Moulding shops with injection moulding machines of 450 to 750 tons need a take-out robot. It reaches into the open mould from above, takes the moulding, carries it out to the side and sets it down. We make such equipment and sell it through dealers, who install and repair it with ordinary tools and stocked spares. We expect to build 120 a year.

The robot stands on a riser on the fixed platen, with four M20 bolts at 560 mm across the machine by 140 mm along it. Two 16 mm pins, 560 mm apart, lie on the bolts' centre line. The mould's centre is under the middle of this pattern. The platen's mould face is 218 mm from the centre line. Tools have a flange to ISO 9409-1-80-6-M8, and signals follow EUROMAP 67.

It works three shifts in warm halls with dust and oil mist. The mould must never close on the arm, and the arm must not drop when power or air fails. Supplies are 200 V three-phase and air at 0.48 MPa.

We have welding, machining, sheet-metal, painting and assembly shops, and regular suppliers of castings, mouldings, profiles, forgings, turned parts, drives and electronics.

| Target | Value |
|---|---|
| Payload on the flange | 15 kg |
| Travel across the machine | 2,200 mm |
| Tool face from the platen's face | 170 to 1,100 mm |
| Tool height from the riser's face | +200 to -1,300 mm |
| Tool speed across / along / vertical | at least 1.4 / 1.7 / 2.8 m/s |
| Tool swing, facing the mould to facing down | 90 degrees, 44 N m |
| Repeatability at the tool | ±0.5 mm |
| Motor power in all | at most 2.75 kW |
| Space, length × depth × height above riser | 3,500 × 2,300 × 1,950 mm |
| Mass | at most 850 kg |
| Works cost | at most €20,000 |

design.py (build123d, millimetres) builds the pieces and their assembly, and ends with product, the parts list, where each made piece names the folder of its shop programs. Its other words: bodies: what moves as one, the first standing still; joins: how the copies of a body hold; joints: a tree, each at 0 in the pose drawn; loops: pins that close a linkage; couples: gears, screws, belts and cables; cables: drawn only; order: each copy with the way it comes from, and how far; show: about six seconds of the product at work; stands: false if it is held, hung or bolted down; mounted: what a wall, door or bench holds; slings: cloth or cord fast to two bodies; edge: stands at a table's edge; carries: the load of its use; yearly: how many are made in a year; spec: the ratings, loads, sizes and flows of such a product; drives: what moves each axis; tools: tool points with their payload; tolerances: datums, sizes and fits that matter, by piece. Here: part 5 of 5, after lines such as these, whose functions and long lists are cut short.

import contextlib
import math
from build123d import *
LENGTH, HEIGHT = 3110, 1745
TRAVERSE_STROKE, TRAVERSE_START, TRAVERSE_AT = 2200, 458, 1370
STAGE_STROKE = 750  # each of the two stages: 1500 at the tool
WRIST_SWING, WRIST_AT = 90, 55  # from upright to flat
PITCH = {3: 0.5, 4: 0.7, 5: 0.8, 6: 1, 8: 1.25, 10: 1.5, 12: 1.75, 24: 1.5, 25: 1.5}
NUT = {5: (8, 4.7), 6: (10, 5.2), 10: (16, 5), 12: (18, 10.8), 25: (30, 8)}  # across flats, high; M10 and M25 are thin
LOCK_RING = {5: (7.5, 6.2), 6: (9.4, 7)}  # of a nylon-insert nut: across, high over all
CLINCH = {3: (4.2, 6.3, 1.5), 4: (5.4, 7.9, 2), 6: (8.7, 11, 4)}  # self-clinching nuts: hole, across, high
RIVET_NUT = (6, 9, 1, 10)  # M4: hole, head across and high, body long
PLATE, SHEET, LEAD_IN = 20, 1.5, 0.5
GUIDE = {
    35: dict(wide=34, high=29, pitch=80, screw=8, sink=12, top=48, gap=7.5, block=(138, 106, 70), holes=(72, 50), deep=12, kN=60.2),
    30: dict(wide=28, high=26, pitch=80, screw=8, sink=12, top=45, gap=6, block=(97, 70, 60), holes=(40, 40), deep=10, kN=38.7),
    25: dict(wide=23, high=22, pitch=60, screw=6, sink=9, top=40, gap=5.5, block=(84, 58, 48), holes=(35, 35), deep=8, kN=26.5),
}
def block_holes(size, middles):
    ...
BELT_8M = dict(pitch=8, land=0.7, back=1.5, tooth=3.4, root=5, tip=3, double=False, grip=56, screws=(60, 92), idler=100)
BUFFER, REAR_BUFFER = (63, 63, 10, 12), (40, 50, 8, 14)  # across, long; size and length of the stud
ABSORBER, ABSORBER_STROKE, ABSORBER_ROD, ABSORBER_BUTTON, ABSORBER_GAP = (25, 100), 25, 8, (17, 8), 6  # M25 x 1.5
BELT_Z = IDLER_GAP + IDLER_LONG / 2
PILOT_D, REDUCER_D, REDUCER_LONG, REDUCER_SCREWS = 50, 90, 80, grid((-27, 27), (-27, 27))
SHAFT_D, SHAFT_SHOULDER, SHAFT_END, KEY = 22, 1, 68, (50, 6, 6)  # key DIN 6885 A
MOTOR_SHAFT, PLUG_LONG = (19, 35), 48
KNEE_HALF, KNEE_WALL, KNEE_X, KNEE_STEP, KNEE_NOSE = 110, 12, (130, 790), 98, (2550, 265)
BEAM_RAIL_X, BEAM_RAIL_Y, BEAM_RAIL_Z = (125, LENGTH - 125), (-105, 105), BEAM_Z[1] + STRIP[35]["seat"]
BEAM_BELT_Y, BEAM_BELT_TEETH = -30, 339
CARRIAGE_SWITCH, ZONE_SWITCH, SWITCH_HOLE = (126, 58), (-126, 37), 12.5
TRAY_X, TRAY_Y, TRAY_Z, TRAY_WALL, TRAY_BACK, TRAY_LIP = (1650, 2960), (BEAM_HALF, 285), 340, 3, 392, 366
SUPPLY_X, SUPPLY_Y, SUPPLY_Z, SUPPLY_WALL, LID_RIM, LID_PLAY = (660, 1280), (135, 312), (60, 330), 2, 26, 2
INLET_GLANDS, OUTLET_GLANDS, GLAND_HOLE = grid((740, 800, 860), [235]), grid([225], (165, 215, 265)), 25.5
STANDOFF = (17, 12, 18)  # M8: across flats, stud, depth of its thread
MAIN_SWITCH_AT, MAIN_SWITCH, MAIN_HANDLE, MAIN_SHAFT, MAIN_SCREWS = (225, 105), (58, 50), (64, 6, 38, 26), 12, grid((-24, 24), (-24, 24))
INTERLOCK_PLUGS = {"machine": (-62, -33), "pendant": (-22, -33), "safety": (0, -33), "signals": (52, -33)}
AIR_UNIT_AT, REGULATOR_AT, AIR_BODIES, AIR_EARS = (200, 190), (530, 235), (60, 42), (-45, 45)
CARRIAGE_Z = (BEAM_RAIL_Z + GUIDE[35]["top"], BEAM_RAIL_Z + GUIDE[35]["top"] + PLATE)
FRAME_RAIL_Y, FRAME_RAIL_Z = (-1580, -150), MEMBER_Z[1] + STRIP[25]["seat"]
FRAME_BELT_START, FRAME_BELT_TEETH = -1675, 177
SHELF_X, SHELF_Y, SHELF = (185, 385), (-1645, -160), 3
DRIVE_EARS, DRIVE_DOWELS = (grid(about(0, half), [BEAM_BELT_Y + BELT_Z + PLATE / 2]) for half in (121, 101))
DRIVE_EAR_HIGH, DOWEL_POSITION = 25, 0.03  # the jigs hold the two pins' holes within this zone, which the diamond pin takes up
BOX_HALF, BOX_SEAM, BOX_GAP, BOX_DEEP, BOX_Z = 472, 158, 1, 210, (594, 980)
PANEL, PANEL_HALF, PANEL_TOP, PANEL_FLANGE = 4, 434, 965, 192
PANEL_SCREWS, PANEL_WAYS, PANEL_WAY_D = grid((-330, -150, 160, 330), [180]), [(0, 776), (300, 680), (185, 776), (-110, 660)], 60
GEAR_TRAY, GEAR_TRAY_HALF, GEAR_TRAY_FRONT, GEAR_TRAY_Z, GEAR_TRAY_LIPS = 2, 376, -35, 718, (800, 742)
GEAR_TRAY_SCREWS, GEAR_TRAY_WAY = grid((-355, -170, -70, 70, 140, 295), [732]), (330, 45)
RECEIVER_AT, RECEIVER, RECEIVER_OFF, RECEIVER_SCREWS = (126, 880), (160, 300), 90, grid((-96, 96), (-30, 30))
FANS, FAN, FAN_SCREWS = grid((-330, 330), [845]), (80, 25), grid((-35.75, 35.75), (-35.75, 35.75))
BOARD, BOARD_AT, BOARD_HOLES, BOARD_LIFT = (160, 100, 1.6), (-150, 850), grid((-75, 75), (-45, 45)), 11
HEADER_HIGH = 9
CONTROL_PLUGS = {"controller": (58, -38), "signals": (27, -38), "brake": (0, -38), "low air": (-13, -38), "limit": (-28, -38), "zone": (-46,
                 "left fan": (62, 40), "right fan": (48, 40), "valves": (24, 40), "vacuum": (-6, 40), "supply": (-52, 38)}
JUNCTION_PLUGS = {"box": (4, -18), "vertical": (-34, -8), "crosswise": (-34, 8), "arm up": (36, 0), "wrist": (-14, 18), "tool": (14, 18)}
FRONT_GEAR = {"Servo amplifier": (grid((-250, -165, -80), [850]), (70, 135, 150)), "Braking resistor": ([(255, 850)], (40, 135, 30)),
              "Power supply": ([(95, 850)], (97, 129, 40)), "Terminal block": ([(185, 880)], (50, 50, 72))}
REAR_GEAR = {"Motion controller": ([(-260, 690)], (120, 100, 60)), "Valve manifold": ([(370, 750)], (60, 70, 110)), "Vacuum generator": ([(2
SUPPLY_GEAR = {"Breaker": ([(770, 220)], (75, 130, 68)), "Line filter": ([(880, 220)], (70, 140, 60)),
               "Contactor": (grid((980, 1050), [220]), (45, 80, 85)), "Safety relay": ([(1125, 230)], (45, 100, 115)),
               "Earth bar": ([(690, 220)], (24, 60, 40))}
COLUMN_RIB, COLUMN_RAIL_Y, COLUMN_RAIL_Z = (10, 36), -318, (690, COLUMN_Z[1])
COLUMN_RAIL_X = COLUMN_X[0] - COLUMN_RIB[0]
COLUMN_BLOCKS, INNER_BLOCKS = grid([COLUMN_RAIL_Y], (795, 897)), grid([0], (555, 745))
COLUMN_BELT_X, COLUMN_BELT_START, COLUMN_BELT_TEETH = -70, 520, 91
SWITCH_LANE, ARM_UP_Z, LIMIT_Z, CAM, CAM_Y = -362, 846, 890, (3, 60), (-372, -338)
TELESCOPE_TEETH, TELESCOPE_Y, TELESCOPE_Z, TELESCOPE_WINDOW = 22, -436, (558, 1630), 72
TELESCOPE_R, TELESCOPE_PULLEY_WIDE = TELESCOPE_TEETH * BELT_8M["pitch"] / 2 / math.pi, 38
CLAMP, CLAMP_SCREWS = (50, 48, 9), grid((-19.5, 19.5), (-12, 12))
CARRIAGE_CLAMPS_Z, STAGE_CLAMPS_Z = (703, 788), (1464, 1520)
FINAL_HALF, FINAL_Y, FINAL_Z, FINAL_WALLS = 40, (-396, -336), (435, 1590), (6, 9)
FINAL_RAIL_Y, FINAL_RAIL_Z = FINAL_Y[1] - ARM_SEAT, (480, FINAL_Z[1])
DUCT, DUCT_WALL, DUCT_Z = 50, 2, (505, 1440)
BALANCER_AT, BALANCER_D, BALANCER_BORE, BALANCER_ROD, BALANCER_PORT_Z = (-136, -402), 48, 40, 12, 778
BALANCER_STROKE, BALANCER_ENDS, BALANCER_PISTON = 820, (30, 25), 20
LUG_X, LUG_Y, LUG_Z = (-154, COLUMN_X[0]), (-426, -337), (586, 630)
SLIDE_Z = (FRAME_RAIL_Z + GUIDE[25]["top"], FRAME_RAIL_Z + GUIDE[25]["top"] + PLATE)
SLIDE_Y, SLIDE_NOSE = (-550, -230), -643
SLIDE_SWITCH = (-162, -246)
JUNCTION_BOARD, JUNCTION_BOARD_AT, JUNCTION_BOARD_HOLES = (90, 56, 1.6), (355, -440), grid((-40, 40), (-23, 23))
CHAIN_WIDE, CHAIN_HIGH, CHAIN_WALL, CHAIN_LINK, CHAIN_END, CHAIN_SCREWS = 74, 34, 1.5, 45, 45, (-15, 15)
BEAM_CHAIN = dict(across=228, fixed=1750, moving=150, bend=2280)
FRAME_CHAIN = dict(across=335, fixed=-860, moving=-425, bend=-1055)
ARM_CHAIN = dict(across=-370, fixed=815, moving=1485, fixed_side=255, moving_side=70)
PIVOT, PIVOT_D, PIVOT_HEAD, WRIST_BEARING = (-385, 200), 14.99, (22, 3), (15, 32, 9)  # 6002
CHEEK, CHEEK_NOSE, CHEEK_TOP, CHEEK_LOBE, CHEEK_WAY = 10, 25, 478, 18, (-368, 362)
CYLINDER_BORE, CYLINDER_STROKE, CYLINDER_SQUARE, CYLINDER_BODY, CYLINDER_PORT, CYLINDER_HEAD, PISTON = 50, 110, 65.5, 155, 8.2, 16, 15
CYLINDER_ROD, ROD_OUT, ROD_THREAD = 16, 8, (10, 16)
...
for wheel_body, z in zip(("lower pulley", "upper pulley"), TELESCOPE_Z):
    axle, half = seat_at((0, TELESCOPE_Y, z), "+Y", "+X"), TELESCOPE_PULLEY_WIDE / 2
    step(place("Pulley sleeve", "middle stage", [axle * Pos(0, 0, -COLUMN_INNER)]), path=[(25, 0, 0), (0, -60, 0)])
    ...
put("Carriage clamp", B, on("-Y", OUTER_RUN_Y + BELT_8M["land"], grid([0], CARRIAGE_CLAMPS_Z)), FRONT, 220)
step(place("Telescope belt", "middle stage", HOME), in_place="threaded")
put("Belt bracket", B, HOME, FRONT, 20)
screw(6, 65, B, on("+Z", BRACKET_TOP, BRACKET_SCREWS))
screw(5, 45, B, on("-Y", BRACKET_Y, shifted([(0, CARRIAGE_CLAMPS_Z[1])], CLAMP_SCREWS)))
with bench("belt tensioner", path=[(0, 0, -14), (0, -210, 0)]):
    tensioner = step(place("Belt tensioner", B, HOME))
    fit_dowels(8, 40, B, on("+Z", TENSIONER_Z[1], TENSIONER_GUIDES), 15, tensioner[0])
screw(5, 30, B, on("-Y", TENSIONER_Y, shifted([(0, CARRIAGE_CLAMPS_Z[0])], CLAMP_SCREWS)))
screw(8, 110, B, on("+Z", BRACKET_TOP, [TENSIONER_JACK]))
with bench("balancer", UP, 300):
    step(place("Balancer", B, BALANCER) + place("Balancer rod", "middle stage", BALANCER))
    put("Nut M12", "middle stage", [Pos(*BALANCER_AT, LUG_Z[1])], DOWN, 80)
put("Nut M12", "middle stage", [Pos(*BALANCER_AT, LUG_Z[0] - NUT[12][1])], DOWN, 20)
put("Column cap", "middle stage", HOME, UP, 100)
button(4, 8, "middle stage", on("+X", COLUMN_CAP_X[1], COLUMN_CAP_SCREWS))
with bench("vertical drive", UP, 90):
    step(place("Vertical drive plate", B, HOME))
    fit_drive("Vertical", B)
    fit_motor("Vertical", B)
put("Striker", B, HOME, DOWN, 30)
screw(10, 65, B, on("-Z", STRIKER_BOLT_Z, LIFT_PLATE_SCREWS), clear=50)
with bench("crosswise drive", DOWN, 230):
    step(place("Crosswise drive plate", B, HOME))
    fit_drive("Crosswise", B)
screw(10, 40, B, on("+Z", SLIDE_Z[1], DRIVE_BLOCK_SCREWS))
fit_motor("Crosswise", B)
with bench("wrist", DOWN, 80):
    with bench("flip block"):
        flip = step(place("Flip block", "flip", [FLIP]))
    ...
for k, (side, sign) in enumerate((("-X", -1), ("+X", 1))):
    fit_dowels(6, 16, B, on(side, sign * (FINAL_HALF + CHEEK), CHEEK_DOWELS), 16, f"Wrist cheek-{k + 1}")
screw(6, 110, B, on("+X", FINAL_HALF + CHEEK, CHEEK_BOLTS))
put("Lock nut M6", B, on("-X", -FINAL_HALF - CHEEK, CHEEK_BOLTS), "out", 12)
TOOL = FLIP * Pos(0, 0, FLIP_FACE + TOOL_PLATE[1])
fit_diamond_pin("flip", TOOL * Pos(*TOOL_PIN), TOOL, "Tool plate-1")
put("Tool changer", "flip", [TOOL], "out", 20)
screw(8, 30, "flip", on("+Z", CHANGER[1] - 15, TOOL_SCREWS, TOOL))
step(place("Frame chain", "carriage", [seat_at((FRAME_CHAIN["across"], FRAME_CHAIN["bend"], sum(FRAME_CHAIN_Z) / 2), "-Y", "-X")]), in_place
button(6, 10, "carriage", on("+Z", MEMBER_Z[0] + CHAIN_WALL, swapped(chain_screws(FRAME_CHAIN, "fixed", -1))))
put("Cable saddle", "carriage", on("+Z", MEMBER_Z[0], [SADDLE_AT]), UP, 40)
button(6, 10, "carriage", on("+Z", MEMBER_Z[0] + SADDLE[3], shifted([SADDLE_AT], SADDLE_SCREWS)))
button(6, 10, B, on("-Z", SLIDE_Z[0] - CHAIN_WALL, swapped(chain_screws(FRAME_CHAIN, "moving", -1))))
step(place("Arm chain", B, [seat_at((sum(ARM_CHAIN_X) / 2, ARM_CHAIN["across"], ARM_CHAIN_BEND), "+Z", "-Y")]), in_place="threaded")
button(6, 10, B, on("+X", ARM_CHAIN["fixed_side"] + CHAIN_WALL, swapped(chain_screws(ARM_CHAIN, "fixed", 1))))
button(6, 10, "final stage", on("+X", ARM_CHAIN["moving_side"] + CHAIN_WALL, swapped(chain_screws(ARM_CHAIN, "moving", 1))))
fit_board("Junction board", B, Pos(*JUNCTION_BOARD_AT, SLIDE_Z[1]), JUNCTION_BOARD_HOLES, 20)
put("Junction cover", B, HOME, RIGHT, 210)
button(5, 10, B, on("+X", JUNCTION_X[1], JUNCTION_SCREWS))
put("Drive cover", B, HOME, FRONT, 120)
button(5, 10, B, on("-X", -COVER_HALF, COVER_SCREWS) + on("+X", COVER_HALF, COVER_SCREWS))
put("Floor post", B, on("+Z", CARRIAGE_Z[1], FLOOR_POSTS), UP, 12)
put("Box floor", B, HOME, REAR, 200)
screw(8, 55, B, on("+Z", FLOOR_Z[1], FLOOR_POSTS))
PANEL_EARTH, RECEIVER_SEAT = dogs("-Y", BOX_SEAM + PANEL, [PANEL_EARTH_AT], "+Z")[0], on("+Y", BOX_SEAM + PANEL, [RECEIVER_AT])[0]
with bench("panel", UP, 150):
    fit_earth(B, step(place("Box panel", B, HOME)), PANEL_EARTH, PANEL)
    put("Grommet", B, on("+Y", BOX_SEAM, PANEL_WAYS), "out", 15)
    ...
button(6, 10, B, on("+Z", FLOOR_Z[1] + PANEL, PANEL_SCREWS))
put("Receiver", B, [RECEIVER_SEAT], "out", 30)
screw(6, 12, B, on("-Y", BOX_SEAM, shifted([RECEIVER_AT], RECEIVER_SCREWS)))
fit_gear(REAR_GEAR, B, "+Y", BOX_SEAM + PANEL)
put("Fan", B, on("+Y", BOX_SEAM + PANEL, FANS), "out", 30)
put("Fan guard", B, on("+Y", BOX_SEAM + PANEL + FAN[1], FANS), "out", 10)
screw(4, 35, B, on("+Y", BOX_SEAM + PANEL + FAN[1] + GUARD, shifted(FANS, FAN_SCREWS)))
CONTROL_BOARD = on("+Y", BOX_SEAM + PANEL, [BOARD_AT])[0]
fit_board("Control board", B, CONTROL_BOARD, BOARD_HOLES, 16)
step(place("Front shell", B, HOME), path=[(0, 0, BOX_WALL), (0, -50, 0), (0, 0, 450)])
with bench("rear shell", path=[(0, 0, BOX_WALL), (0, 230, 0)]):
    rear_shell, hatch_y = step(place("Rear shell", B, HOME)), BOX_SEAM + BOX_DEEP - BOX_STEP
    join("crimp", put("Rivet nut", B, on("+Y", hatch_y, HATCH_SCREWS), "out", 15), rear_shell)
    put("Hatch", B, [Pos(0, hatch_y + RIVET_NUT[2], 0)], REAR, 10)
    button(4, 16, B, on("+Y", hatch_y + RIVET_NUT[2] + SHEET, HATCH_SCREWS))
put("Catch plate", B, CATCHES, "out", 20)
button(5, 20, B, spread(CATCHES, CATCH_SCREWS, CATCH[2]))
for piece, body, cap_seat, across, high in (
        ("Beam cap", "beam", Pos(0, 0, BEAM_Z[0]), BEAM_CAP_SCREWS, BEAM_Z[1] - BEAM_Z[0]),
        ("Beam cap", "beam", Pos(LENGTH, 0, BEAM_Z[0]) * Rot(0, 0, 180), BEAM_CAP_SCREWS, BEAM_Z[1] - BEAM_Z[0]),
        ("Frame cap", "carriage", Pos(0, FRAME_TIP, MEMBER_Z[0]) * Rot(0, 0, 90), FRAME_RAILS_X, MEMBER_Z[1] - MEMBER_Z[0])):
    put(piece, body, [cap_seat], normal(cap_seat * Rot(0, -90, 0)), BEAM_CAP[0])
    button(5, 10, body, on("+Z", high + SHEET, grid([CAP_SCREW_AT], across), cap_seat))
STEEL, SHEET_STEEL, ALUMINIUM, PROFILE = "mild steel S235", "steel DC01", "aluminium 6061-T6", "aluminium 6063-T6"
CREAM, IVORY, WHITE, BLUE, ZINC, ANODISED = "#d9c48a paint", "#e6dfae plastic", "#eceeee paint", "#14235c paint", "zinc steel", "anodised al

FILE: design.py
MADE = {
    (STEEL, CREAM): ["Beam", "Beam strip", "Knee front", "Knee back", "Knee rib", "Knee belly", "Knee nose", "Foot", "Chain tray", "Tray rib"],
    (STEEL, WHITE): ["Left member", "Right member", "Frame strip", "Member pad", "Tip tie", "Rear tie", "Shelf"],
    (STEEL, ZINC): ["Stop block", "Rear stop", "Buffer plate", "End block", "Zone cam", "Anchor cover", "Column anchor cover", "Box panel", "Column foot", "Column striker",
                    "Switch cam", "Stage cam", "Carriage clamp", "Stage clamp"],
    (STEEL, "dark grey paint"): ["Traverse carriage", "Box floor"],
    (STEEL, "grey paint"): ["Upright", "Gusset"],
    (SHEET_STEEL, ZINC): ["Gear tray"],
    (SHEET_STEEL, BLUE): ["Beam cap", "Frame cap", "Column cap"],
    (SHEET_STEEL, CREAM): ["Supply box", "Supply lid"],
    (SHEET_STEEL, "#e6dfae paint"): ["Hatch"],
    (SHEET_STEEL, WHITE): ["Drive cover", "Junction cover"],
    (ALUMINIUM, ANODISED): ["Belt anchor", "Column anchor", "Top anchor", "Idler", "Column idler", "Traverse drive plate", "Catch post", "Crosswise carriage",
                            "Crosswise drive plate", "Vertical drive plate", "Striker", "Belt bracket", "Belt tensioner", "Chain post", "Switch post", "Balancer lug", "Clamp pad",
                            "Chain block", "Flip block", "Tool plate"],
    (ALUMINIUM, WHITE): ["Wrist cheek", "Wrist front"],
    (PROFILE, WHITE): ["Middle stage", "Final stage", "Cable duct"],
    ("alloy steel 42CrMo4", "blackened steel"): ["Idler pin", "Wrist pivot"],
    ("ABS V0", IVORY): ["Front shell", "Rear shell"],
    ("ABS", IVORY): ["Catch plate"],
    ("FR4", "green"): ["Control board", "Interlock board", "Junction board"],
}


def bought(name, material, finish, grams=None, threads=(), **more):
    return {"bought": name, "material": material, "finish": finish, **({"grams": grams} if grams else {}), **({"threads": list(threads)} if threads else {}), **more}


def threads(m, points, start, end, male=False, pitch=None):
    return [{"male": male, "d": m, "pitch": pitch or PITCH[m], "from": [x, y, start], "to": [x, y, end]} for x, y in points]


def guide_pieces(size, rails, block_grams, grams_a_metre):
    guide = GUIDE[size]
    name = f"profile rail and carriage {size}, {'long and low' if size == 35 else 'standard'}, {guide['kN']} kN"
    return {f"Guide block {size}": bought(name, "bearing steel", "ground steel", block_grams, threads(guide["screw"], block_holes(size, [(0, 0)]), guide["top"], guide["top"] - guide["deep"])),
            **{piece: bought(name, "bearing steel", "blackened steel", round(grams_a_metre * (span[1] - span[0]) / 1000)) for piece, span in rails.items()}}

def drive_pieces(axis, motor_name, motor_grams, rotor_grams, belt_name, standing, colour):
    drive = DRIVES[axis]
    belt = f"timing belt {belt_name}, {drive['wide']} wide, open, {belt_teeth(drive, standing)} teeth long, urethane on high-flex steel cords"
    gearbox = f"planetary reducer, 90 frame, {drive['ratio']}:1, with clamp hub"
    return {f"{axis} motor": bought(motor_name, "aluminium", "black paint", motor_grams - rotor_grams), f"{axis} rotor": bought(motor_name, "steel", "steel", rotor_grams),
            f"{axis} reducer": bought(gearbox, "steel", "dark grey paint", 2300, threads(6, REDUCER_SCREWS, -PLATE, -PLATE - 10) + threads(drive["m"], motor_screws(drive), MOTOR_FACE, MOTOR_FACE + 16)),
            f"{axis} reducer output": bought(gearbox, "steel", "steel", 950, threads(8, MIDDLE, SHAFT_END, SHAFT_END - 20)), f"{axis} reducer input": bought(gearbox, "steel", "steel", 200),
            f"{axis} pulley": bought(f"timing pulley {belt_name}, {drive['teeth']} teeth, bore 22, keyway", "steel", "blackened steel"),
            **{piece: bought(belt, "TPU", colour, flexible=True) for piece in (f"{axis} belt", f"{axis} belt bight")}}


MIDDLE = [(0, 0)]
BALANCER_NAME = f"air balance cylinder {BALANCER_BORE} x {BALANCER_STROKE}, port G1/4, 525 N at 4.6 bar"
CYLINDER_NAME = "compact air cylinder ISO 21287 50 x 110, cushioned, with trunnion flange, flow controls and reed switches, 942 N at 4.8 bar"
ABSORBER_NAME = "hydraulic shock absorber for emergency stops, M25 x 1.5, stroke 25, 340 J"
MAIN_SWITCH_NAME = "load-break switch, 3 poles, 400 V 32 A, for panel mounting, with padlockable handle 64 x 64"
SERVO = "3000 rpm, medium inertia, multi-turn absolute encoder without battery"
PIECES = {
    **{piece: {"folder": piece.lower().replace(" ", "_"), "material": material, "finish": finish} for (material, finish), pieces in MADE.items() for piece in pieces},
    **FASTENERS,
    **{f"Lock nut M{m}": {"bought": f"ISO7040 M{m}"} for m in LOCK_RING},
    **{f"Clinch nut M{m}": {"bought": f"CLINCH M{m}"} for m in CLINCH},
    "Nut M12": {"bought": "ISO4032 M12"},
    "Thin nut M10": {"bought": "ISO4035 M10"},
    "Rivet nut": bought("blind rivet nut M4, flat head, sheet 0.5-3, steel", "zinc steel", ZINC, 1.4, threads(4, MIDDLE, -RIVET_NUT[3] / 2, -RIVET_NUT[3])),
    "Washer M8": {"bought": "ISO7089 M8"},
    "Earth stud": {"bought": "STUD M5x12"},
    "Ring terminal": bought("crimp ring terminal M5, 1.5-2.5 mm2", "copper", "tin", 1),
    **{f"Bearing {size} {part} ring": {"bought": f"BEARING {size}"} for size in (6001, 6002, 6004) for part in ("inner", "outer")},
    **guide_pieces(35, {"Beam rail": BEAM_RAIL_X}, 1500, 6300),
    **guide_pieces(30, {"Column rail": COLUMN_RAIL_Z}, 880, 4470),
    **guide_pieces(25, {"Frame rail": FRAME_RAIL_Y, "Final rail": FINAL_RAIL_Z}, 510, 3210),
    **drive_pieces("Traverse", f"AC servo motor 200 V 1 kW, {SERVO}", 3900, 1000, "HTD 8M", BEAM_BELT_TEETH, "#2b2b2b plastic"),
    **drive_pieces("Crosswise", f"AC servo motor 200 V 750 W, {SERVO}", 2500, 650, "HTD 8M", FRAME_BELT_TEETH, "#b9b083 plastic"),
    **drive_pieces("Vertical", f"AC servo motor 200 V 1 kW, {SERVO}, 24 V spring brake 8 N m", 4800, 1200, "H, toothed on both sides", COLUMN_BELT_TEETH, "#cfc68e plastic"),
    "Key": bought("parallel key DIN6885 A 6 x 6 x 50", "steel", "steel"),
    "Shaft washer": bought("end washer 9 x 30 x 3", "steel", ZINC),
    "Idler shim": bought("support ring 20 x 26 x 3", "steel", "steel"),
    "Pivot shim": bought("spacer sleeve 15 x 20 x 5", "steel", "steel"),
    "Pulley sleeve": bought("spacer sleeve 12 x 16 x 25", "steel", ZINC),
    "Idler sleeve": bought("spacer sleeve 20 x 26 x 40", "steel", "steel"),
    "Pulley core": bought("spacer sleeve 12 x 16 x 22", "steel", ZINC),
    "Pivot sleeve": bought("spacer sleeve 15 x 20 x 52", "steel", "steel"),
    "Bearing spacer": bought("spacer sleeve 28 x 31.9 x 52", "steel", "steel"),
    "Box spacer": bought("hexagon standoff M8 x 25, male and female", "steel", ZINC, None,
                         threads(8, MIDDLE, 0, -STANDOFF[1], True) + threads(8, MIDDLE, SUPPLY_Y[0] - KNEE_HALF, SUPPLY_Y[0] - KNEE_HALF - STANDOFF[2])),
    "Floor post": bought("spacer sleeve 9 x 24 x 35", "steel", ZINC),
    "Board spacer": bought("spacer sleeve 3.2 x 6 x 11", "PA6", "white plastic"),
    "Frame dowel": {"bought": "ISO2338 16x30"},
    "Diamond pin": bought("hardened diamond locating pin 8 x 20, shank m6 x 12, head g6", "bearing steel", "ground steel"),
    "Crank pin": bought("hardened dowel pin ISO8734 10 x 70", "bearing steel", "ground steel"),
    "Trunnion bush": bought("sintered flanged bush 16 x 20 x 12", "sintered bronze", "bronze"),
    "Shoulder screw": bought("shoulder screw ISO7379 12 x 90, M10", "steel", "blackened steel", None, threads(10, MIDDLE, -SHOULDER_LONG, -SHOULDER_LONG - 16, True)),
    "Buffer": bought("cellular urethane buffer 63 x 63, stud M10, 450 J", "rubber", "black rubber", 150, threads(10, MIDDLE, 0, -BUFFER[3], True)),
    "Rear buffer": bought("cellular urethane buffer 40 x 50, stud M8, 145 J", "rubber", "black rubber", 55, threads(8, MIDDLE, 0, -REAR_BUFFER[3], True)),
    "Shock absorber": bought(ABSORBER_NAME, "steel", "blackened steel", 260, threads(ABSORBER[0], MIDDLE, 0, -ABSORBER[1], True)),
    "Absorber rod": bought(ABSORBER_NAME, "steel", "chrome", 40),
    "Absorber nut": bought("locknut M25 x 1.5", "steel", "blackened steel", 18, threads(ABSORBER[0], MIDDLE, 0, NUT[25][1])),
    "Telescope pulley": bought("timing idler pulley HTD 8M, 22 teeth, for two bearings 6001", "aluminium", ANODISED),
    "Telescope belt": bought(f"timing belt HTD 8M, 30 wide, open, {int((2 * (TELESCOPE_Z[1] - TELESCOPE_Z[0]) - CARRIAGE_CLAMPS_Z[1] + CARRIAGE_CLAMPS_Z[0] + CLAMP[1]) / BELT_8M['pitch']) + TELESCOPE_TEETH} teeth long, "
                             "urethane on steel cords", "TPU", "#3a3628 plastic", 420, flexible=True),
    **{piece: bought("cable chain 74 x 34, pitch 45, with end links and strain relief", "PA6", "black plastic", grams, flexible=True) for piece, grams in (("Beam chain", 1800), ("Frame chain", 1150), ("Arm chain", 1400))},
    "Balancer": bought(BALANCER_NAME, "aluminium", "aluminium", 1300, threads(24, MIDDLE, 0, -PLATE, True)),
    "Balancer rod": bought(BALANCER_NAME, "steel", "chrome", 1000, threads(12, MIDDLE, LUG_Z[0] - SLIDE_Z[1] - 16, LUG_Z[1] - SLIDE_Z[1] + 20, True)),
    "Receiver": bought("air receiver 5 l, 11 bar, with check valve, relief valve and low-air switch", "steel", "grey paint", 2900, threads(6, RECEIVER_SCREWS, 0, 10)),
    "Wrist cylinder": bought(CYLINDER_NAME, "aluminium", ANODISED, 1400),
    "Wrist rod": bought(CYLINDER_NAME, "steel", "chrome", 316, threads(ROD_THREAD[0], MIDDLE, ROD_END_OUT, ROD_END_OUT + ROD_THREAD[1])),
    "Rod end": bought("rod end ISO 12240-4, bore 10, with male thread M10", "steel", ZINC, 54, threads(ROD_THREAD[0], MIDDLE, ROD_END_STUD[0], ROD_END_STUD[0] - ROD_END_STUD[1], True)),
    "Tool changer": bought("quick tool changer, robot side, for a flange ISO 9409-1-80-6-M8, with air and signal couplings", "aluminium", "dark grey paint", 1300),
    "Proximity switch": bought("inductive proximity switch M12 x 1, 24 V, 4 mm", "brass", "nickel", 45, threads(12, MIDDLE, 0, SWITCH_LONG, True, 1)),
    "Safety switch": bought("inductive safety switch M12 x 1, 24 V, 4 mm, two monitored outputs", "brass", "nickel", 45, threads(12, MIDDLE, 0, SWITCH_LONG, True, 1)),
    "Switch nut": bought("locknut M12 x 1", "brass", "nickel", 4, threads(12, MIDDLE, 0, SWITCH_NUT[1], False, 1)),
    "Filter regulator": bought("filter regulator G3/8 with gauge and bracket, 0.5 to 8.5 bar", "aluminium", "light grey paint", 850),
    "Balancer regulator": bought("precision regulator G1/4 with gauge and bracket", "aluminium", "dark grey paint", 420),
    "Gland": bought("cable gland M25 x 1.5, nylon, for 9 to 17 mm", "PA6", "black plastic", 20, threads(25, MIDDLE, 0, -10, True, 1.5)),
    "Gland nut": bought("locknut M25 x 1.5, nylon", "PA6", "black plastic", 5, threads(25, MIDDLE, 0, 6, False, 1.5)),
    **{piece: bought(f"rubber grommet for a 60 mm hole, 60 x 50, {wall} mm panel", "rubber", "black rubber", 10) for piece, wall in (("Grommet", PANEL), ("Tray grommet", GEAR_TRAY))},
    "Cable loop clip": bought("rubber-lined cable loop 40 mm with a long foot, hole 6.6", "steel", "black rubber", 22),
    "Cable saddle": bought("cable saddle 88 x 32 with foam lining", "steel", ZINC, 60),
    "Earth bar": bought("earth terminal block, 6 ways, 6 mm2", "PA6 V0", "#3f8f3a plastic", 70),
    "Main switch": bought(MAIN_SWITCH_NAME, "PBT-GF30 V0", "dark grey plastic", 220, threads(4, MAIN_SCREWS, 0, -10)),
    "Main handle": bought(MAIN_SWITCH_NAME, "PA6 V0", "red plastic", 50),
    "Breaker": bought("circuit breaker, 3 poles, 200 V 20 A", "PBT-GF30 V0", "light grey plastic", 700),
    "Line filter": bought("line filter, 3 phases, 250 V 20 A", "steel", ZINC, 1100),
    "Contactor": bought("contactor, 3 poles, 25 A, coil 24 V", "PBT-GF30 V0", "dark grey plastic", 480),
    "Safety relay": bought("safety relay 24 V, four inputs of two channels, instant and delayed contacts", "PBT-GF30 V0", "yellow plastic", 350),
    "Servo amplifier": bought("servo amplifier 200 V 1 kW, 6 A, 18 A peak, with control supply terminals, stop input, dynamic brake and brake output", "aluminium", "dark grey plastic", 1600),
    "Braking resistor": bought("braking resistor 30 ohm 200 W with thermal cut-out", "aluminium", "aluminium", 400),
    "Power supply": bought("enclosed power supply 24 V 108 W, 4.5 A", "aluminium", "aluminium", 450),
    "Motion controller": bought("motion controller for three axes, 24 V 12 W, with memory card slot", "steel", "light grey paint", 700),
    "Valve manifold": bought("manifold with three double-solenoid valves, 24 V 1 W: one 5/3 with closed centre, two 5/2", "aluminium", ANODISED, 750),
    "Vacuum generator": bought("vacuum generator with latching supply valve, filter and vacuum switch, 24 V", "aluminium", "black plastic", 450),
    "Terminal block": bought("terminal block, 5 poles and earth, 600 V 30 A", "PA6 V0", "grey plastic", 160),
    "Fan": bought("axial fan 80 x 80 x 25, 24 V 2 W", "PBT-GF30", "black plastic", 85),
    "Fan guard": bought("fan filter 80 x 80, with finger guard and mat", "PA6", "black plastic", 25),
}


def world(where):
    return [round(v, 3) for v in (Pos(TRAVERSE_AT, 0, 0) * where).position]


def hinge(name, base, where, **more):
    return {"name": name, "type": "hinge", "on": base, "moves": name, "at": world(where), "axis": normal(where), **more}


def slide(name, base, body, at, axis, span):
    return {"name": name, "type": "slide", "on": base, "moves": body, "at": world(Pos(*at)), "axis": axis, "range": span}


TRAVERSE_RANGE = [TRAVERSE_START - TRAVERSE_AT, TRAVERSE_START + TRAVERSE_STROKE - TRAVERSE_AT]
JOINTS = [
    slide("traverse", "beam", "carriage", (0, 0, CARRIAGE_Z[0]), RIGHT, TRAVERSE_RANGE),
    slide("crosswise", "carriage", "slide", (0, sum(SLIDE_Y) / 2, SLIDE_Z[0]), REAR, CROSSWISE_RANGE),
    slide("vertical", "slide", "middle stage", (COLUMN_RAIL_X, COLUMN_RAIL_Y, ARM_UP_Z), UP, [-STAGE_STROKE, 0]),
    slide("telescope", "middle stage", "final stage", (0, FINAL_RAIL_Y, INNER_BLOCKS[1][1]), UP, [-STAGE_STROKE, 0]),
    {**hinge("wrist", "final stage", on("+X", 0, [PIVOT])[0], range=[-WRIST_AT, WRIST_SWING - WRIST_AT]), "moves": "flip"},
    hinge("cylinder", "final stage", on("+X", 0, [TRUNNION])[0], range=[-10, 10]),
    slide("rod", "cylinder", "rod", (0, *TRUNNION), normal(CYLINDER), [CYLINDER_REACH - LONGEST_REACH + run for run in (0, CYLINDER_STROKE)]),
    *[hinge(name, "middle stage", on("+X", 0, [(TELESCOPE_Y, z)])[0]) for name, z in zip(("lower pulley", "upper pulley"), TELESCOPE_Z)],
    *[{**slide(name, base, name, where.position, UP, [-ABSORBER_STROKE, 0]), "holds_by": unit} for name, base, where, unit in ABSORBERS],
]
COUPLES = [{"follows": "telescope", "drive": "vertical", "ratio": 1, "between": ["Stage clamp-1", "Carriage clamp-2"], "belt": "Telescope belt-1"},
           {"follows": "upper pulley", "drive": "vertical", "ratio": math.degrees(1 / TELESCOPE_R), "between": ["Telescope pulley-2", "Carriage clamp-2"], "belt": "Telescope belt-1"},
           {"follows": "lower pulley", "drive": "upper pulley", "between": ["Telescope pulley-1", "Telescope pulley-2"], "belt": "Telescope belt-1"}]
DRIVEN = []
for axis, base, sense in (("Traverse", "carriage", 1), ("Crosswise", "slide", -1), ("Vertical", "slide", -1)):
    drive, name = DRIVES[axis], axis.lower()
    radius, shaft = pitch_radius(drive), drive["seat"] * Pos(*pulley_at(drive), BELT_Z)
    JOINTS += [hinge(f"{name} pulley", base, shaft), hinge(f"{name} rotor", base, shaft * Pos(0, 0, MOTOR_FACE - BELT_Z))]
    far_end = next(copy for copy in BODIES[{"Traverse": "beam", "Crosswise": "carriage", "Vertical": "middle stage"}[axis]] if " anchor-" in copy)
    COUPLES += [{"follows": f"{name} pulley", "drive": name, "ratio": sense * math.degrees(1 / radius), "between": [f"{axis} pulley-1", far_end], "belt": f"{axis} belt bight-1"},
                {"follows": f"{name} rotor", "drive": f"{name} pulley", "ratio": drive["ratio"], "between": [f"{axis} reducer input-1", f"{axis} reducer output-1"], "unit": True}]
    for k, (x, y, side) in enumerate(w for j, w in enumerate(drive["wheels"]) if j != drive["pulley"]):
        JOINTS.append(hinge(f"{name} idler {k + 1}", base, drive["seat"] * Pos(x, y, BELT_Z)))
        idler = BODIES[f"{name} idler {k + 1}"][0]
        if side > 0:
            COUPLES.append({"follows": f"{name} idler {k + 1}", "drive": name, "between": [idler, f"{axis} belt-1"], "friction": True})
        else:
            COUPLES.append({"follows": f"{name} idler {k + 1}", "drive": f"{name} pulley", "between": [idler, f"{axis} pulley-1"], "belt": f"{axis} belt bight-1"})
    rated, peak = (round(torque * drive["ratio"] * 0.95 * 1000 / radius) for torque in drive["torque"])
    DRIVEN.append({"joint": name, "by": [f"{axis} motor-1", f"{axis} rotor-1"], "rated": rated, "peak": peak, "speed": round(3000 / 60 / drive["ratio"] * math.tau * radius), "brake": axis == "Vertical"})
DRIVEN.append({"joint": "wrist", "by": ["Wrist cylinder-1", "Wrist rod-1"], "rated": 46, "peak": 46, "speed": 120})

# ---- cables and air lines
BLACK, GREY, GREEN, EARTH = "black rubber", "grey plastic", "#2f8f4e plastic", "#8fb422 plastic"
WALLS = [(SUPPLY_GEAR, SUPPLY_Y[0] + SUPPLY_WALL, 1), (FRONT_GEAR, BOX_SEAM, -1), (REAR_GEAR, BOX_SEAM + PANEL, 1)]


def lead(d, finish, *stretches):
    """Each stretch is a body and corners on it. A corner is bent to its fourth number, or to 3.3 d."""
    corners = [(body, origin(body).position + Vector(*c[:3]), (*c, 3.3 * d)[3]) for body, *points in stretches for c in points]
    legs = [b[1] - a[1] for a, b in zip(corners, corners[1:])]
    through = [(*corners[0][:2], legs[0])]
    for k, (body, at, radius) in enumerate(corners[1:-1]):
        before, after = legs[k], legs[k + 1]
        room = min(before.length / (1 + (k > 0)), after.length / (1 + (k < len(legs) - 2)))
        reach = min(radius * math.tan(math.radians(before.get_angle(after) / 2)), room)
        through += [(body, at - before.normalized() * reach, before), (body, at + after.normalized() * reach, after)]
    through.append((*corners[-1][:2], legs[-1]))
    kept = [p for p, following in zip(through, through[1:]) if (following[1] - p[1]).length > 1] + through[-1:]
    return {"d": d, "finish": finish, "through": [[body, [round(v, 1) for v in at], [round(v, 3) for v in leg.normalized()]] for body, at, leg in kept]}


def plug(piece, column, z, copy=0):
    """A unit's socket (-1, 0 or 1 from the left), and the corner at height z straight above or below it."""
    gear, level, side = next(wall for wall in WALLS if piece in wall[0])
    (x, middle), (wide, high, deep) = gear[piece][0][copy], gear[piece][1]
    at = (x + column * wide / 3, level + side * (deep - 5))
    return [(*at, middle + math.copysign(high / 2 - 4, z - middle)), (*at, z)]


def into(*socket):
    return plug(*socket)[::-1]


def out_of(where, long):
    return [tuple(where.position), tuple((where * Pos(0, 0, long)).position)]


def board_plug(seat_, at, long):
    return out_of(seat_ * Pos(*at, BOARD_LIFT + BOARD[2] + HEADER_HIGH), long)


def control(name, long=35):
    return board_plug(CONTROL_BOARD, CONTROL_PLUGS[name], long)


def interlock(name, long):
    return board_plug(INTERLOCK, INTERLOCK_PLUGS[name], long)


def junction(name, long=22):
    return board_plug(Pos(*JUNCTION_BOARD_AT, SLIDE_Z[1]), JUNCTION_PLUGS[name], long)


def motor_plug(axis, socket, long):
    drive = DRIVES[axis]
    return out_of(drive["seat"] * Pos(*pulley_at(drive)) * motor_plugs(drive)[socket] * Pos(0, 0, PLUG_LONG), long)[::-1]


def to_ring(stud, thick, long):
    return out_of(stud * on("+X", RING_END, [(0, thick + RING_BARREL / 2 + 0.1)])[0], long)[::-1]


def inlet(k, z):
    return [(*INLET_GLANDS[k], 10), (*INLET_GLANDS[k], z)]


def outlet(k, x):
    return [(x, *OUTLET_GLANDS[k]), (SUPPLY_X[1] + 110, *OUTLET_GLANDS[k])]


def along_beam(lane, rise):
    """Through the beam's chain, and up at rise toward the box's floor."""
    y, (low, high) = BEAM_CHAIN["across"] + lane, BEAM_CHAIN_Z
    radius = (high - low) / 2
    return [("beam", (TRAY_X[0] - 50, y, low), *[(BEAM_CHAIN["bend"] + radius, y, z, radius) for z in (low, high)]),
            ("carriage", (BEAM_CHAIN["moving"] + 2 * CHAIN_END, y, high), (rise, y, high))]


def along_frame(lane, layer, rise):
    """Out of the box, over the shelf, through the frame's chain, and up at rise toward the junction."""
    x, (low, high) = FRAME_CHAIN["across"] + lane, (FRAME_CHAIN_Z[0] + layer, FRAME_CHAIN_Z[1] - layer)
    radius = (high - low) / 2
    return [("carriage", (x - 35, -70, low + 45), (x - 20, SHELF_Y[1] - 60, low), (x, FRAME_CHAIN["fixed"] + 150, low),
             *[(x, FRAME_CHAIN["bend"] - radius, z, radius) for z in (low, high)]),
            ("slide", (x, FRAME_CHAIN["moving"] - CHAIN_END, high), (x, rise, high))]

def up_the_arm(lane):
    """Through the arm's chain, whose bend travels with the middle stage, and down the duct."""
    y, (fixed, moving) = sum(FINAL_Y) / 2 + lane, ARM_CHAIN_X
    radius, duct = (fixed - moving) / 2, FINAL_HALF + DUCT - 16
    return [("slide", (fixed, y, ARM_CHAIN["fixed"] - 12), (fixed, y, ARM_CHAIN["fixed"] + CHAIN_END)),
            ("middle stage", *[(x, y, ARM_CHAIN_BEND + radius, radius) for x in (fixed, moving)]),
            ("final stage", (moving, y, ARM_CHAIN["moving"] - 8), (duct, y, DUCT_Z[1] + 5), (duct, y, DUCT_Z[0] - 40))]


def to_tool(lane, port):
    y = sum(FINAL_Y) / 2 + lane
    return [("final stage", (150, y, 400, 90), (195, y - 15, 250, 200)), ("flip", *out_of(TOOL * on("+X", CHANGER_PORT_END, [CHANGER_PORTS[port]])[0], 85)[::-1])]


def to_cylinder(where, clear):
    return [("cylinder", *out_of(CYLINDER * where, clear)[::-1])]


def way_through(k, dx, dz, front=110, rear=200):
    """From behind the panel to before it."""
    return [(PANEL_WAYS[k][0] + dx, y, PANEL_WAYS[k][1] + dz) for y in (rear, front)]


def under_tray(dx, dy, z):
    """Down from z through the gear tray's floor."""
    return [(GEAR_TRAY_WAY[0] + dx, GEAR_TRAY_WAY[1] + dy, level) for level in (z, GEAR_TRAY_Z - 55)]


def to_switch(face, long):
    return out_of(face * Pos(0, 0, SWITCH_LONG), long)[::-1]


def to_flow_control(k):
    dz = 12 * k - 6
    return [("final stage", (FINAL_HALF + DUCT - 16, CHEEK_WAY[0], CHEEK_WAY[1] + dz), (FINAL_HALF - 12, CHEEK_WAY[0], CHEEK_WAY[1] + dz)), *to_cylinder(FLOW_CONTROLS[k], 38)]


def valve_tube(finish, source, k, end):
    lane = 7 * k - 18
    x, y = 7 * k - 30, sum(FINAL_Y) / 2 + lane
    return lead(6, finish, ("carriage", *source, *way_through(1, 7 * k - 14, 8, 60, 215)), *along_frame(x, 7, y),
                ("slide", (FRAME_CHAIN["across"] + x, y, SLIDE_Z[1] + 6)), *up_the_arm(lane), *end(lane))


AIR_PORTS = [(x + side * (body / 2 + 14), KNEE_HALF + 12 + body / 2, z) for (x, z), body in zip((AIR_UNIT_AT, REGULATOR_AT), AIR_BODIES) for side in (-1, 1)]
AMPLIFIER, MANIFOLD, EJECTOR = "Servo amplifier", "Valve manifold", "Vacuum generator"
FLOW_CONTROLS = [on(side, z + sign * ELBOW[0] / 2, [(0, -CYLINDER_SQUARE / 2 - 15)])[0] for (_, z), side, sign in zip(CYLINDER_PORTS, ("+Z", "-Z"), (1, -1))]
RECEIVER_Y, SWITCH_BACK = BOX_SEAM + PANEL + RECEIVER_OFF, SUPPLY_X[1] - SUPPLY_WALL - MAIN_SWITCH[1]
ROUND_THE_COLUMN = [(190, -440, 800), (190, -255, 764), (-110, -256, 770), (-170, -256, 818)]

# Supply rails
#   200 V three-phase, 15 A (5.3 kVA): gland 1, lockable main switch 32 A, breaker 20 A, line filter 20 A, two contactors 25 A in series, cable
#     4 x 2.5 mm2 in the beam's chain, terminal block, the three amplifiers. All 200 V wiring up to them is 2.5 mm2, which the breaker protects.
#     In the control box all 200 V terminals lie in the gear tray.
#   Earth, 2.5 mm2: from the mains cable to the earth bar; from there to the studs of box and lid, and by filter and cable to the terminal
#     block, the panel's stud and the amplifiers; each motor has its own core. Beam and carriage touch box and panel on bare seats.
#   200 V control supply, 2 A: from the filter ahead of the contactors, cable 3 x 2.5 mm2, to the terminal block; from there to the 24 V supply
#     and to the amplifiers' control terminals, each with its own fuse. Encoders and bus stay alive through a stop.
#   24 V, 4.5 A: supply to control board (fuse 4 A), signal cable to interlock board; load 2.9 A: brake 0.8, contactors and safety relay 0.5,
#     controller 0.5, pendant 0.3, interlock relays 0.2, the rest 0.6.
#   SAFE_24V: 24 V through the safety relay's instant contacts, to all valve coils, the brake and the amplifiers' stop inputs.
#   Air, 4.8 bar: yellow hose, filter regulator, tube 10 to the manifold. Precision regulator at 4.6 bar, tube 10 and check valve to the
#     receiver; the balancer breathes into the receiver through 3.4 m of tube 12, and blows nothing off.
# Loads and inputs
#   Traverse motor 1 kW (6 A, 18 A peak): amplifier 1, cable 4 x 1.5 mm2; encoder: amplifier 1, screened cable.
#   Crosswise motor 750 W (4 A, 12 A peak): amplifier 2, cable 4 x 1.5 mm2 in the frame's chain; encoder: amplifier 2, likewise.
#   Vertical motor 1 kW (6 A, 18 A peak): amplifier 3, cable 4 x 1.5 + 2 x 0.75 mm2 in the frame's chain; encoder: amplifier 3, likewise.
#   Vertical brake 24 V 0.8 A: SAFE_24V through amplifier 3's brake output, with a varistor and no diode, to the pair in that motor's cable.
#     A stop or an alarm of the amplifier drops it, with no processor of ours between.
#   Braking resistor: amplifier 3, on the DC link that the three share. Amplifiers: daisy-chained bus from the motion controller.
#   Safety relay, two channels each: stop button and guard of the moulding machine (gland 2), stop button and enabling switch of the pendant
#     (gland 3). It cuts SAFE_24V at once: the amplifiers brake, the wrist's valve shuts both lines, and grippers and vacuum stay as they are.
#     It drops both contactors 0.4 s later, and hands the robot's stop on to the machine.
#   Moulding machine, EUROMAP 67 (gland 2): interlock board, with six inputs and potential-free contacts. Mould area free is two force-guided
#     relays in series, fed only by the two channels of the arm-up switch (junction board) or of the zone switch (control board).
#   Pendant (gland 3): 24 V and a data pair by interlock board, signal cable and control board to the motion controller. Another pair is the
#     bus on which the motion controller reads and sets both boards.
#   Traverse limit switch, low-air switch, vacuum switch: control board inputs, a lead each. The absolute encoders need no home switch.
#   Crosswise and vertical limit switches, wrist reed switches, grip sensors: junction board, signal cable, control board inputs.
#   Valves (wrist, grip, sprue grip, vacuum; two coils each) and two fans: control board outputs, a lead each to manifold, generator and fan.
CABLES = [
    # in the supply box
    lead(12, BLACK, ("beam", *inlet(0, 112), (830, 292, 100), (1090, 292, 92), (1160, 240, 92), (SWITCH_BACK, 240, 92))),
    lead(9, BLACK, ("beam", (SWITCH_BACK, 212, 104), *into("Breaker", -1, 104))),
    lead(9, BLACK, ("beam", *plug("Breaker", 1, 316), *into("Line filter", -1, 316))),
    lead(9, BLACK, ("beam", *plug("Line filter", 1, 120), *into("Contactor", 0, 120))),
    lead(9, BLACK, ("beam", *plug("Contactor", 0, 290), *into("Contactor", 0, 290, 1))),
    lead(11, BLACK, ("beam", *inlet(1, 122), (880, 272, 122), (1030, 272, 122), *into("Safety relay", -1, 122))),
    lead(8, GREY, ("beam", (*INLET_GLANDS[1], 70), (*INLET_GLANDS[1], 152), (900, 255, 146), *interlock("machine", 95)[::-1])),
    lead(9, BLACK, ("beam", *inlet(2, 106), (940, 250, 106), *into("Safety relay", 1, 106))),
    lead(5, GREY, ("beam", (*INLET_GLANDS[2], 70), (*INLET_GLANDS[2], 130), *interlock("pendant", 78)[::-1])),
    lead(5, GREY, ("beam", *plug("Safety relay", 0, 158), (1090, 232, 158), (1030, 232, 158), *interlock("safety", 35)[::-1])),
    *[lead(4, GREY, ("beam", *plug("Safety relay", -1, z), *into("Contactor", 1, z, k))) for k, z in enumerate((312, 303))],
    lead(4, EARTH, ("beam", (*INLET_GLANDS[0], 70), (*INLET_GLANDS[0], 95), (682, 172, 140), *into("Earth bar", -1, 165))),
    lead(4, EARTH, ("beam", *plug("Earth bar", 1, 170), *to_ring(BOX_EARTH, SUPPLY_WALL, 22))),
    lead(4, EARTH, ("beam", *plug("Earth bar", -1, 285), (682, 250, 318), *to_ring(LID_EARTH, SHEET, 40))),
    lead(4, EARTH, ("beam", *plug("Earth bar", 1, 322), (860, 172, 322), *into("Line filter", 0, 322))),
    # along the beam
    lead(12, BLACK, ("beam", *plug("Contactor", 0, 125, 1), (1185, 225, 125), *outlet(1, 1185)), *along_beam(0, 95),
         ("carriage", (95, 228, 700), (172, 228, 770), *into("Terminal block", -0.8, 770))),
    lead(10, BLACK, ("beam", *plug("Line filter", 0, 84), (1160, 190, 84), (1160, 190, 165), *outlet(0, 1225)), *along_beam(12, 122),
         ("carriage", (122, 242, 700), (196, 242, 780), *into("Terminal block", 0.8, 780))),
    lead(10, BLACK, ("beam", *interlock("signals", 125), (1190, 284, 200), (1190, 240, 265), *outlet(2, 1245)), *along_beam(23, 72),
         ("carriage", (72, 251, 640), (-50, 275, 740), (-60, 275, 820), *control("signals", 90)[::-1])),
    lead(12, "#d8b21f plastic", ("beam", (45, 230, 8), (130, 175, 90, 60), (100, *AIR_PORTS[0][1:]), AIR_PORTS[0])),
    lead(10, BLACK, ("beam", AIR_PORTS[1], (300, *AIR_PORTS[1][1:]), (300, 172, 360), (1400, 172, 360)), *along_beam(-13, 100),
         ("carriage", (100, 215, 632), (180, 215, 632), *into(MANIFOLD, -1, 632))),
    lead(10, BLACK, ("beam", AIR_PORTS[1], (330, 165, 120, 90), (440, *AIR_PORTS[2][1:]), AIR_PORTS[2])),
    lead(10, BLACK, ("beam", AIR_PORTS[3], (610, *AIR_PORTS[3][1:]), (610, 160, 353), (1400, 160, 353)), *along_beam(-23.5, 78),
         ("carriage", (78, 204.5, 660), (70, RECEIVER_Y, 735), (70, RECEIVER_Y, RECEIVER_AT[1] - RECEIVER[0] / 2))),
    # in the gear tray
    lead(4, EARTH, ("carriage", *plug("Terminal block", 0, 935), (40, 100, 935), *to_ring(PANEL_EARTH, PANEL, 35))),
    lead(9, BLACK, ("carriage", *plug("Terminal block", -1, 948), *into(AMPLIFIER, 0.8, 948, 2))),
    *[lead(9, BLACK, ("carriage", *plug(AMPLIFIER, 0, 945, k + 1), *into(AMPLIFIER, 1, 945, k))) for k in (0, 1)],
    lead(6, BLACK, ("carriage", *plug("Terminal block", 0.7, 958), *into("Power supply", 1, 958))),
    lead(6, BLACK, ("carriage", *plug("Terminal block", 1.2, 925), (150, 55, 925), (-60, 55, 960), *into(AMPLIFIER, -0.7, 960, 2))),
    *[lead(6, BLACK, ("carriage", *plug(AMPLIFIER, -1, 940, k + 1), (-215 + 85 * k, -12, 945), *into(AMPLIFIER, -0.7, 940, k))) for k in (0, 1)],
    lead(6, GREY, ("carriage", *plug(AMPLIFIER, 1.3, 935, 2), (150, 20, 935), *into("Braking resistor", 0, 940))),
    *[lead(5, GREY, ("carriage", *plug(AMPLIFIER, -1.3, z, k + 1), *into(AMPLIFIER, -1.25, z, k))) for k, z in enumerate((955, 961))],
    # in the control box
    lead(5, GREY, ("carriage", *plug("Motion controller", 1, 765), *way_through(0, -16, -8, 95)[:2], *into(AMPLIFIER, 1, 768))),
    lead(6, GREY, ("carriage", *plug("Motion controller", 0, 790), *control("controller", 45)[::-1])),
    lead(6, GREY, ("carriage", *plug("Power supply", -1, 762), *way_through(0, 12, -12, 123, 245)[::-1], (-150, 245, 775), *control("supply", 50)[::-1])),
    lead(5, GREY, ("carriage", *control("brake"), (-120, 215, 790), *way_through(0, -12, 12, 60), *into(AMPLIFIER, 1, 762, 2))),
    *[lead(3, BLACK, ("carriage", *control(name, 20), (x / 2 - 200, 205, 958), (0.85 * x, 205, 958), (x, 175, 915), (x, 175, z + FAN[0] / 2))) for name, (x, z) in zip(("left fan", "right fan"), FANS)],
    lead(7, GREY, ("carriage", *control("valves", 100), (-60, 300, 785), (290, 300, 785), (330, 285, 830), *into(MANIFOLD, 0, 830))),
    lead(5, GREY, ("carriage", *control("vacuum", 125), (-70, 315, 770), *into(EJECTOR, 0, 770))),
    lead(4, BLACK, ("carriage", (RECEIVER_AT[0] - RECEIVER[1] / 2, RECEIVER_Y, RECEIVER_AT[1] + 20), (-60, RECEIVER_Y, RECEIVER_AT[1] + 20), *control("low air", 60)[::-1])),
    lead(6, BLACK, ("carriage", *plug(MANIFOLD, -1, 805), (295, 267, 805), (295, 267, 760), *into(EJECTOR, 1, 760))),
    *[lead(4, BLACK, ("carriage", *to_switch(Pos(*at, z), 16)[::-1], *via, *way_through(3, dx, 0, 90, 280)[::-1], *control(name, 100)[::-1]))
      for name, at, z, via, dx in (("limit", CARRIAGE_SWITCH, TRAVERSE_SWITCH_Z, [(-70, 60, 604)], 8), ("zone", ZONE_SWITCH, ZONE_SWITCH_Z, [], -8))],
    lead(9, BLACK, ("carriage", *plug(AMPLIFIER, -1, 748), (-200, 75, 745), (-4, 75, 778), *motor_plug("Traverse", 0, 33))),
    lead(6, BLACK, ("carriage", *plug(AMPLIFIER, 0, 758), (-190, 55, 757), *way_through(0, 10, 12, 50, 185)[::-1], *motor_plug("Traverse", 1, 43))),
    # along the frame
    lead(9, BLACK, ("carriage", *plug(AMPLIFIER, -1, 748, 1), (-120, -20, 745), (230, -20, 752), *under_tray(-10, -10, 755)), *along_frame(12, -6, -382),
         ("slide", (347, -382, 848), (300, -452, 848), (200, -452, 848), (115, -530, 856), (115, -650, 864.5), *motor_plug("Crosswise", 0, 30))),
    lead(6, BLACK, ("carriage", *plug(AMPLIFIER, 0, 735, 1), (-110, -5, 732), (200, 20, 735), *under_tray(-10, 10, 745)), *along_frame(13, 7, -366),
         ("slide", (348, -366, 862), (300, -440, 862), (200, -440, 862), (115, -520, 898.5), (115, -645, 898.5), *motor_plug("Crosswise", 1, 25))),
    lead(10, BLACK, ("carriage", *plug(AMPLIFIER, -1, 750, 2), (-20, 25, 748), (200, 62, 760), *under_tray(10, 10, 765)), *along_frame(25, -6, -376),
         ("slide", (360, -376, 832), (310, -466, 832), (200, -466, 832), (130, -494, 836), (-12, -494, 836), (-12, -592, 895), (-220, -592, 895), *motor_plug("Vertical", 0, 55))),
    lead(6, BLACK, ("carriage", *plug(AMPLIFIER, 0, 762, 2), (-30, -8, 762), (200, 5, 772), *under_tray(10, -10, 778)), *along_frame(26, 7, -360),
         ("slide", (361, -360, 820), (320, -425, 820), (200, -425, 835), (130, -494, 847), (-24, -494, 847), (-24, -604, 905), (-240, -604, 905), *motor_plug("Vertical", 1, 45))),
    lead(12, BLACK, ("carriage", (RECEIVER_AT[0] + RECEIVER[1] / 2, RECEIVER_Y, RECEIVER_AT[1]), (320, RECEIVER_Y, RECEIVER_AT[1]), *way_through(1, -5, -12, 60, 240)), *along_frame(-26, -6, -384),
         ("slide", (309, -384, 812), (285, -464, 815), (172, -464, 815), (172, -248, 805), (-240, -248, 800), (-240, BALANCER_AT[1], BALANCER_PORT_Z),
          (BALANCER_AT[0] - BALANCER_D / 2, BALANCER_AT[1], BALANCER_PORT_Z))),
    lead(8, GREY, ("carriage", *control("junction", 110), (-100, 335, 755), (308, 335, 755), (308, 300, 670), *way_through(1, 9, -10, 60, 215)), *along_frame(-4, -6, -386),
         ("slide", (331, -386, 815), *junction("box", 33)[::-1])),
    lead(4, BLACK, ("slide", *junction("vertical"), *ROUND_THE_COLUMN, (-222, -255, 830), *to_switch(COLUMN_SWITCH, 26))),
    lead(4, BLACK, ("slide", *junction("arm up"), (330, -420, 800), (222, -420, 806), *to_switch(ARM_UP_SWITCH, 32))),
    lead(4, BLACK, ("slide", *junction("crosswise"), (200, -440, 790), (200, -240, 770), (-120, -240, 782), *to_switch(Pos(*SLIDE_SWITCH, SLIDE_SWITCH_Z), 20))),
    # to wrist and tool: two lines to the cylinder, grip, sprue grip, vacuum, and the signals
    *[valve_tube(BLACK, plug(MANIFOLD, k, 675 + 9 * k), k, lambda lane, k=k: to_flow_control(k)) for k in (0, 1)],
    *[valve_tube(finish, plug(MANIFOLD, k - 2, 650 + 8 * k), k, lambda lane, k=k: to_tool(lane, k - 2)) for k, finish in ((2, "#b3261e plastic"), (3, GREEN))],
    valve_tube(BLACK, [*plug(EJECTOR, -1, 760), (314, 300, 760), (314, 280, 688)], 4, lambda lane: to_tool(lane, 2)),
    lead(5, BLACK, ("slide", *junction("tool", 16), (300, -349, 790)), *up_the_arm(17), *to_tool(17, 3)),
    lead(3, BLACK, ("slide", *junction("wrist", 16), (295, -405, 790)), *up_the_arm(21)[:3], ("final stage", (74, -335, 400)), *to_cylinder(on("+X", CYLINDER_SQUARE / 2 - 4.5, [(9, -100)])[0], 35)),
]

product = {
    "name": "Three-axis servo take-out robot",
    "yearly": 120,
    "pieces": PIECES,
    "bodies": BODIES,
    "joins": JOINS,
    "joints": JOINTS,
    "loops": [{"between": ["rod", "flip"], "at": world(Pos(CRANK_POINT)), "axis": RIGHT}],
    "couples": COUPLES,
    "drives": DRIVEN,
    "slings": [["Beam chain-1", "beam", "carriage"], ["Frame chain-1", "carriage", "slide"], ["Arm chain-1", "slide", "final stage"]],
    "tools": [{"on": "Tool changer-1", "at": world(TOOL * Pos(0, 0, CHANGER[1])), "payload_kg": 15}],
    "carries": [{"on": ["Tool changer-1"], "newtons": 150}],
    "tolerances": {piece: {"features": [{"at": [x, y, z], "size": "H7", "position": DOWEL_POSITION} for x, y in DRIVE_DOWELS]}
                   for piece, z in (("Traverse carriage", sum(CARRIAGE_Z) / 2), ("Traverse drive plate", CARRIAGE_Z[1] + DRIVE_EAR_HIGH / 2))},
    "cables": CABLES,
    "order": ORDER,
    "show": [{"move": {"traverse": -700, "crosswise": -450, "wrist": -WRIST_AT}, "seconds": 1.1},  # over the mould
             {"move": {"vertical": -500}, "seconds": 0.75},
             {"move": {"crosswise": -650}, "seconds": 0.4},  # to the moulding
             {"move": {"crosswise": -450}, "seconds": 0.4},
             {"move": {"vertical": 0}, "seconds": 0.75},
             {"move": {"traverse": 600, "crosswise": -250, "wrist": WRIST_SWING - WRIST_AT}, "seconds": 1.5},  # out of the machine
             {"move": {"vertical": -350}, "seconds": 0.65},  # to set it down
             {"move": {"vertical": 0}, "seconds": 0.65},
             {"move": {"traverse": 0, "crosswise": 0, "wrist": 0}, "seconds": 1}],
    "stands": False,
    "mounted": ["Foot-1"],
    "edge": [0, -1, KNEE_HALF + 108],  # the mould face of the fixed platen
    "spec": {"size": [LENGTH, 2083, HEIGHT], "grams": 710000, "volts": 200, "watts": 2750},
}
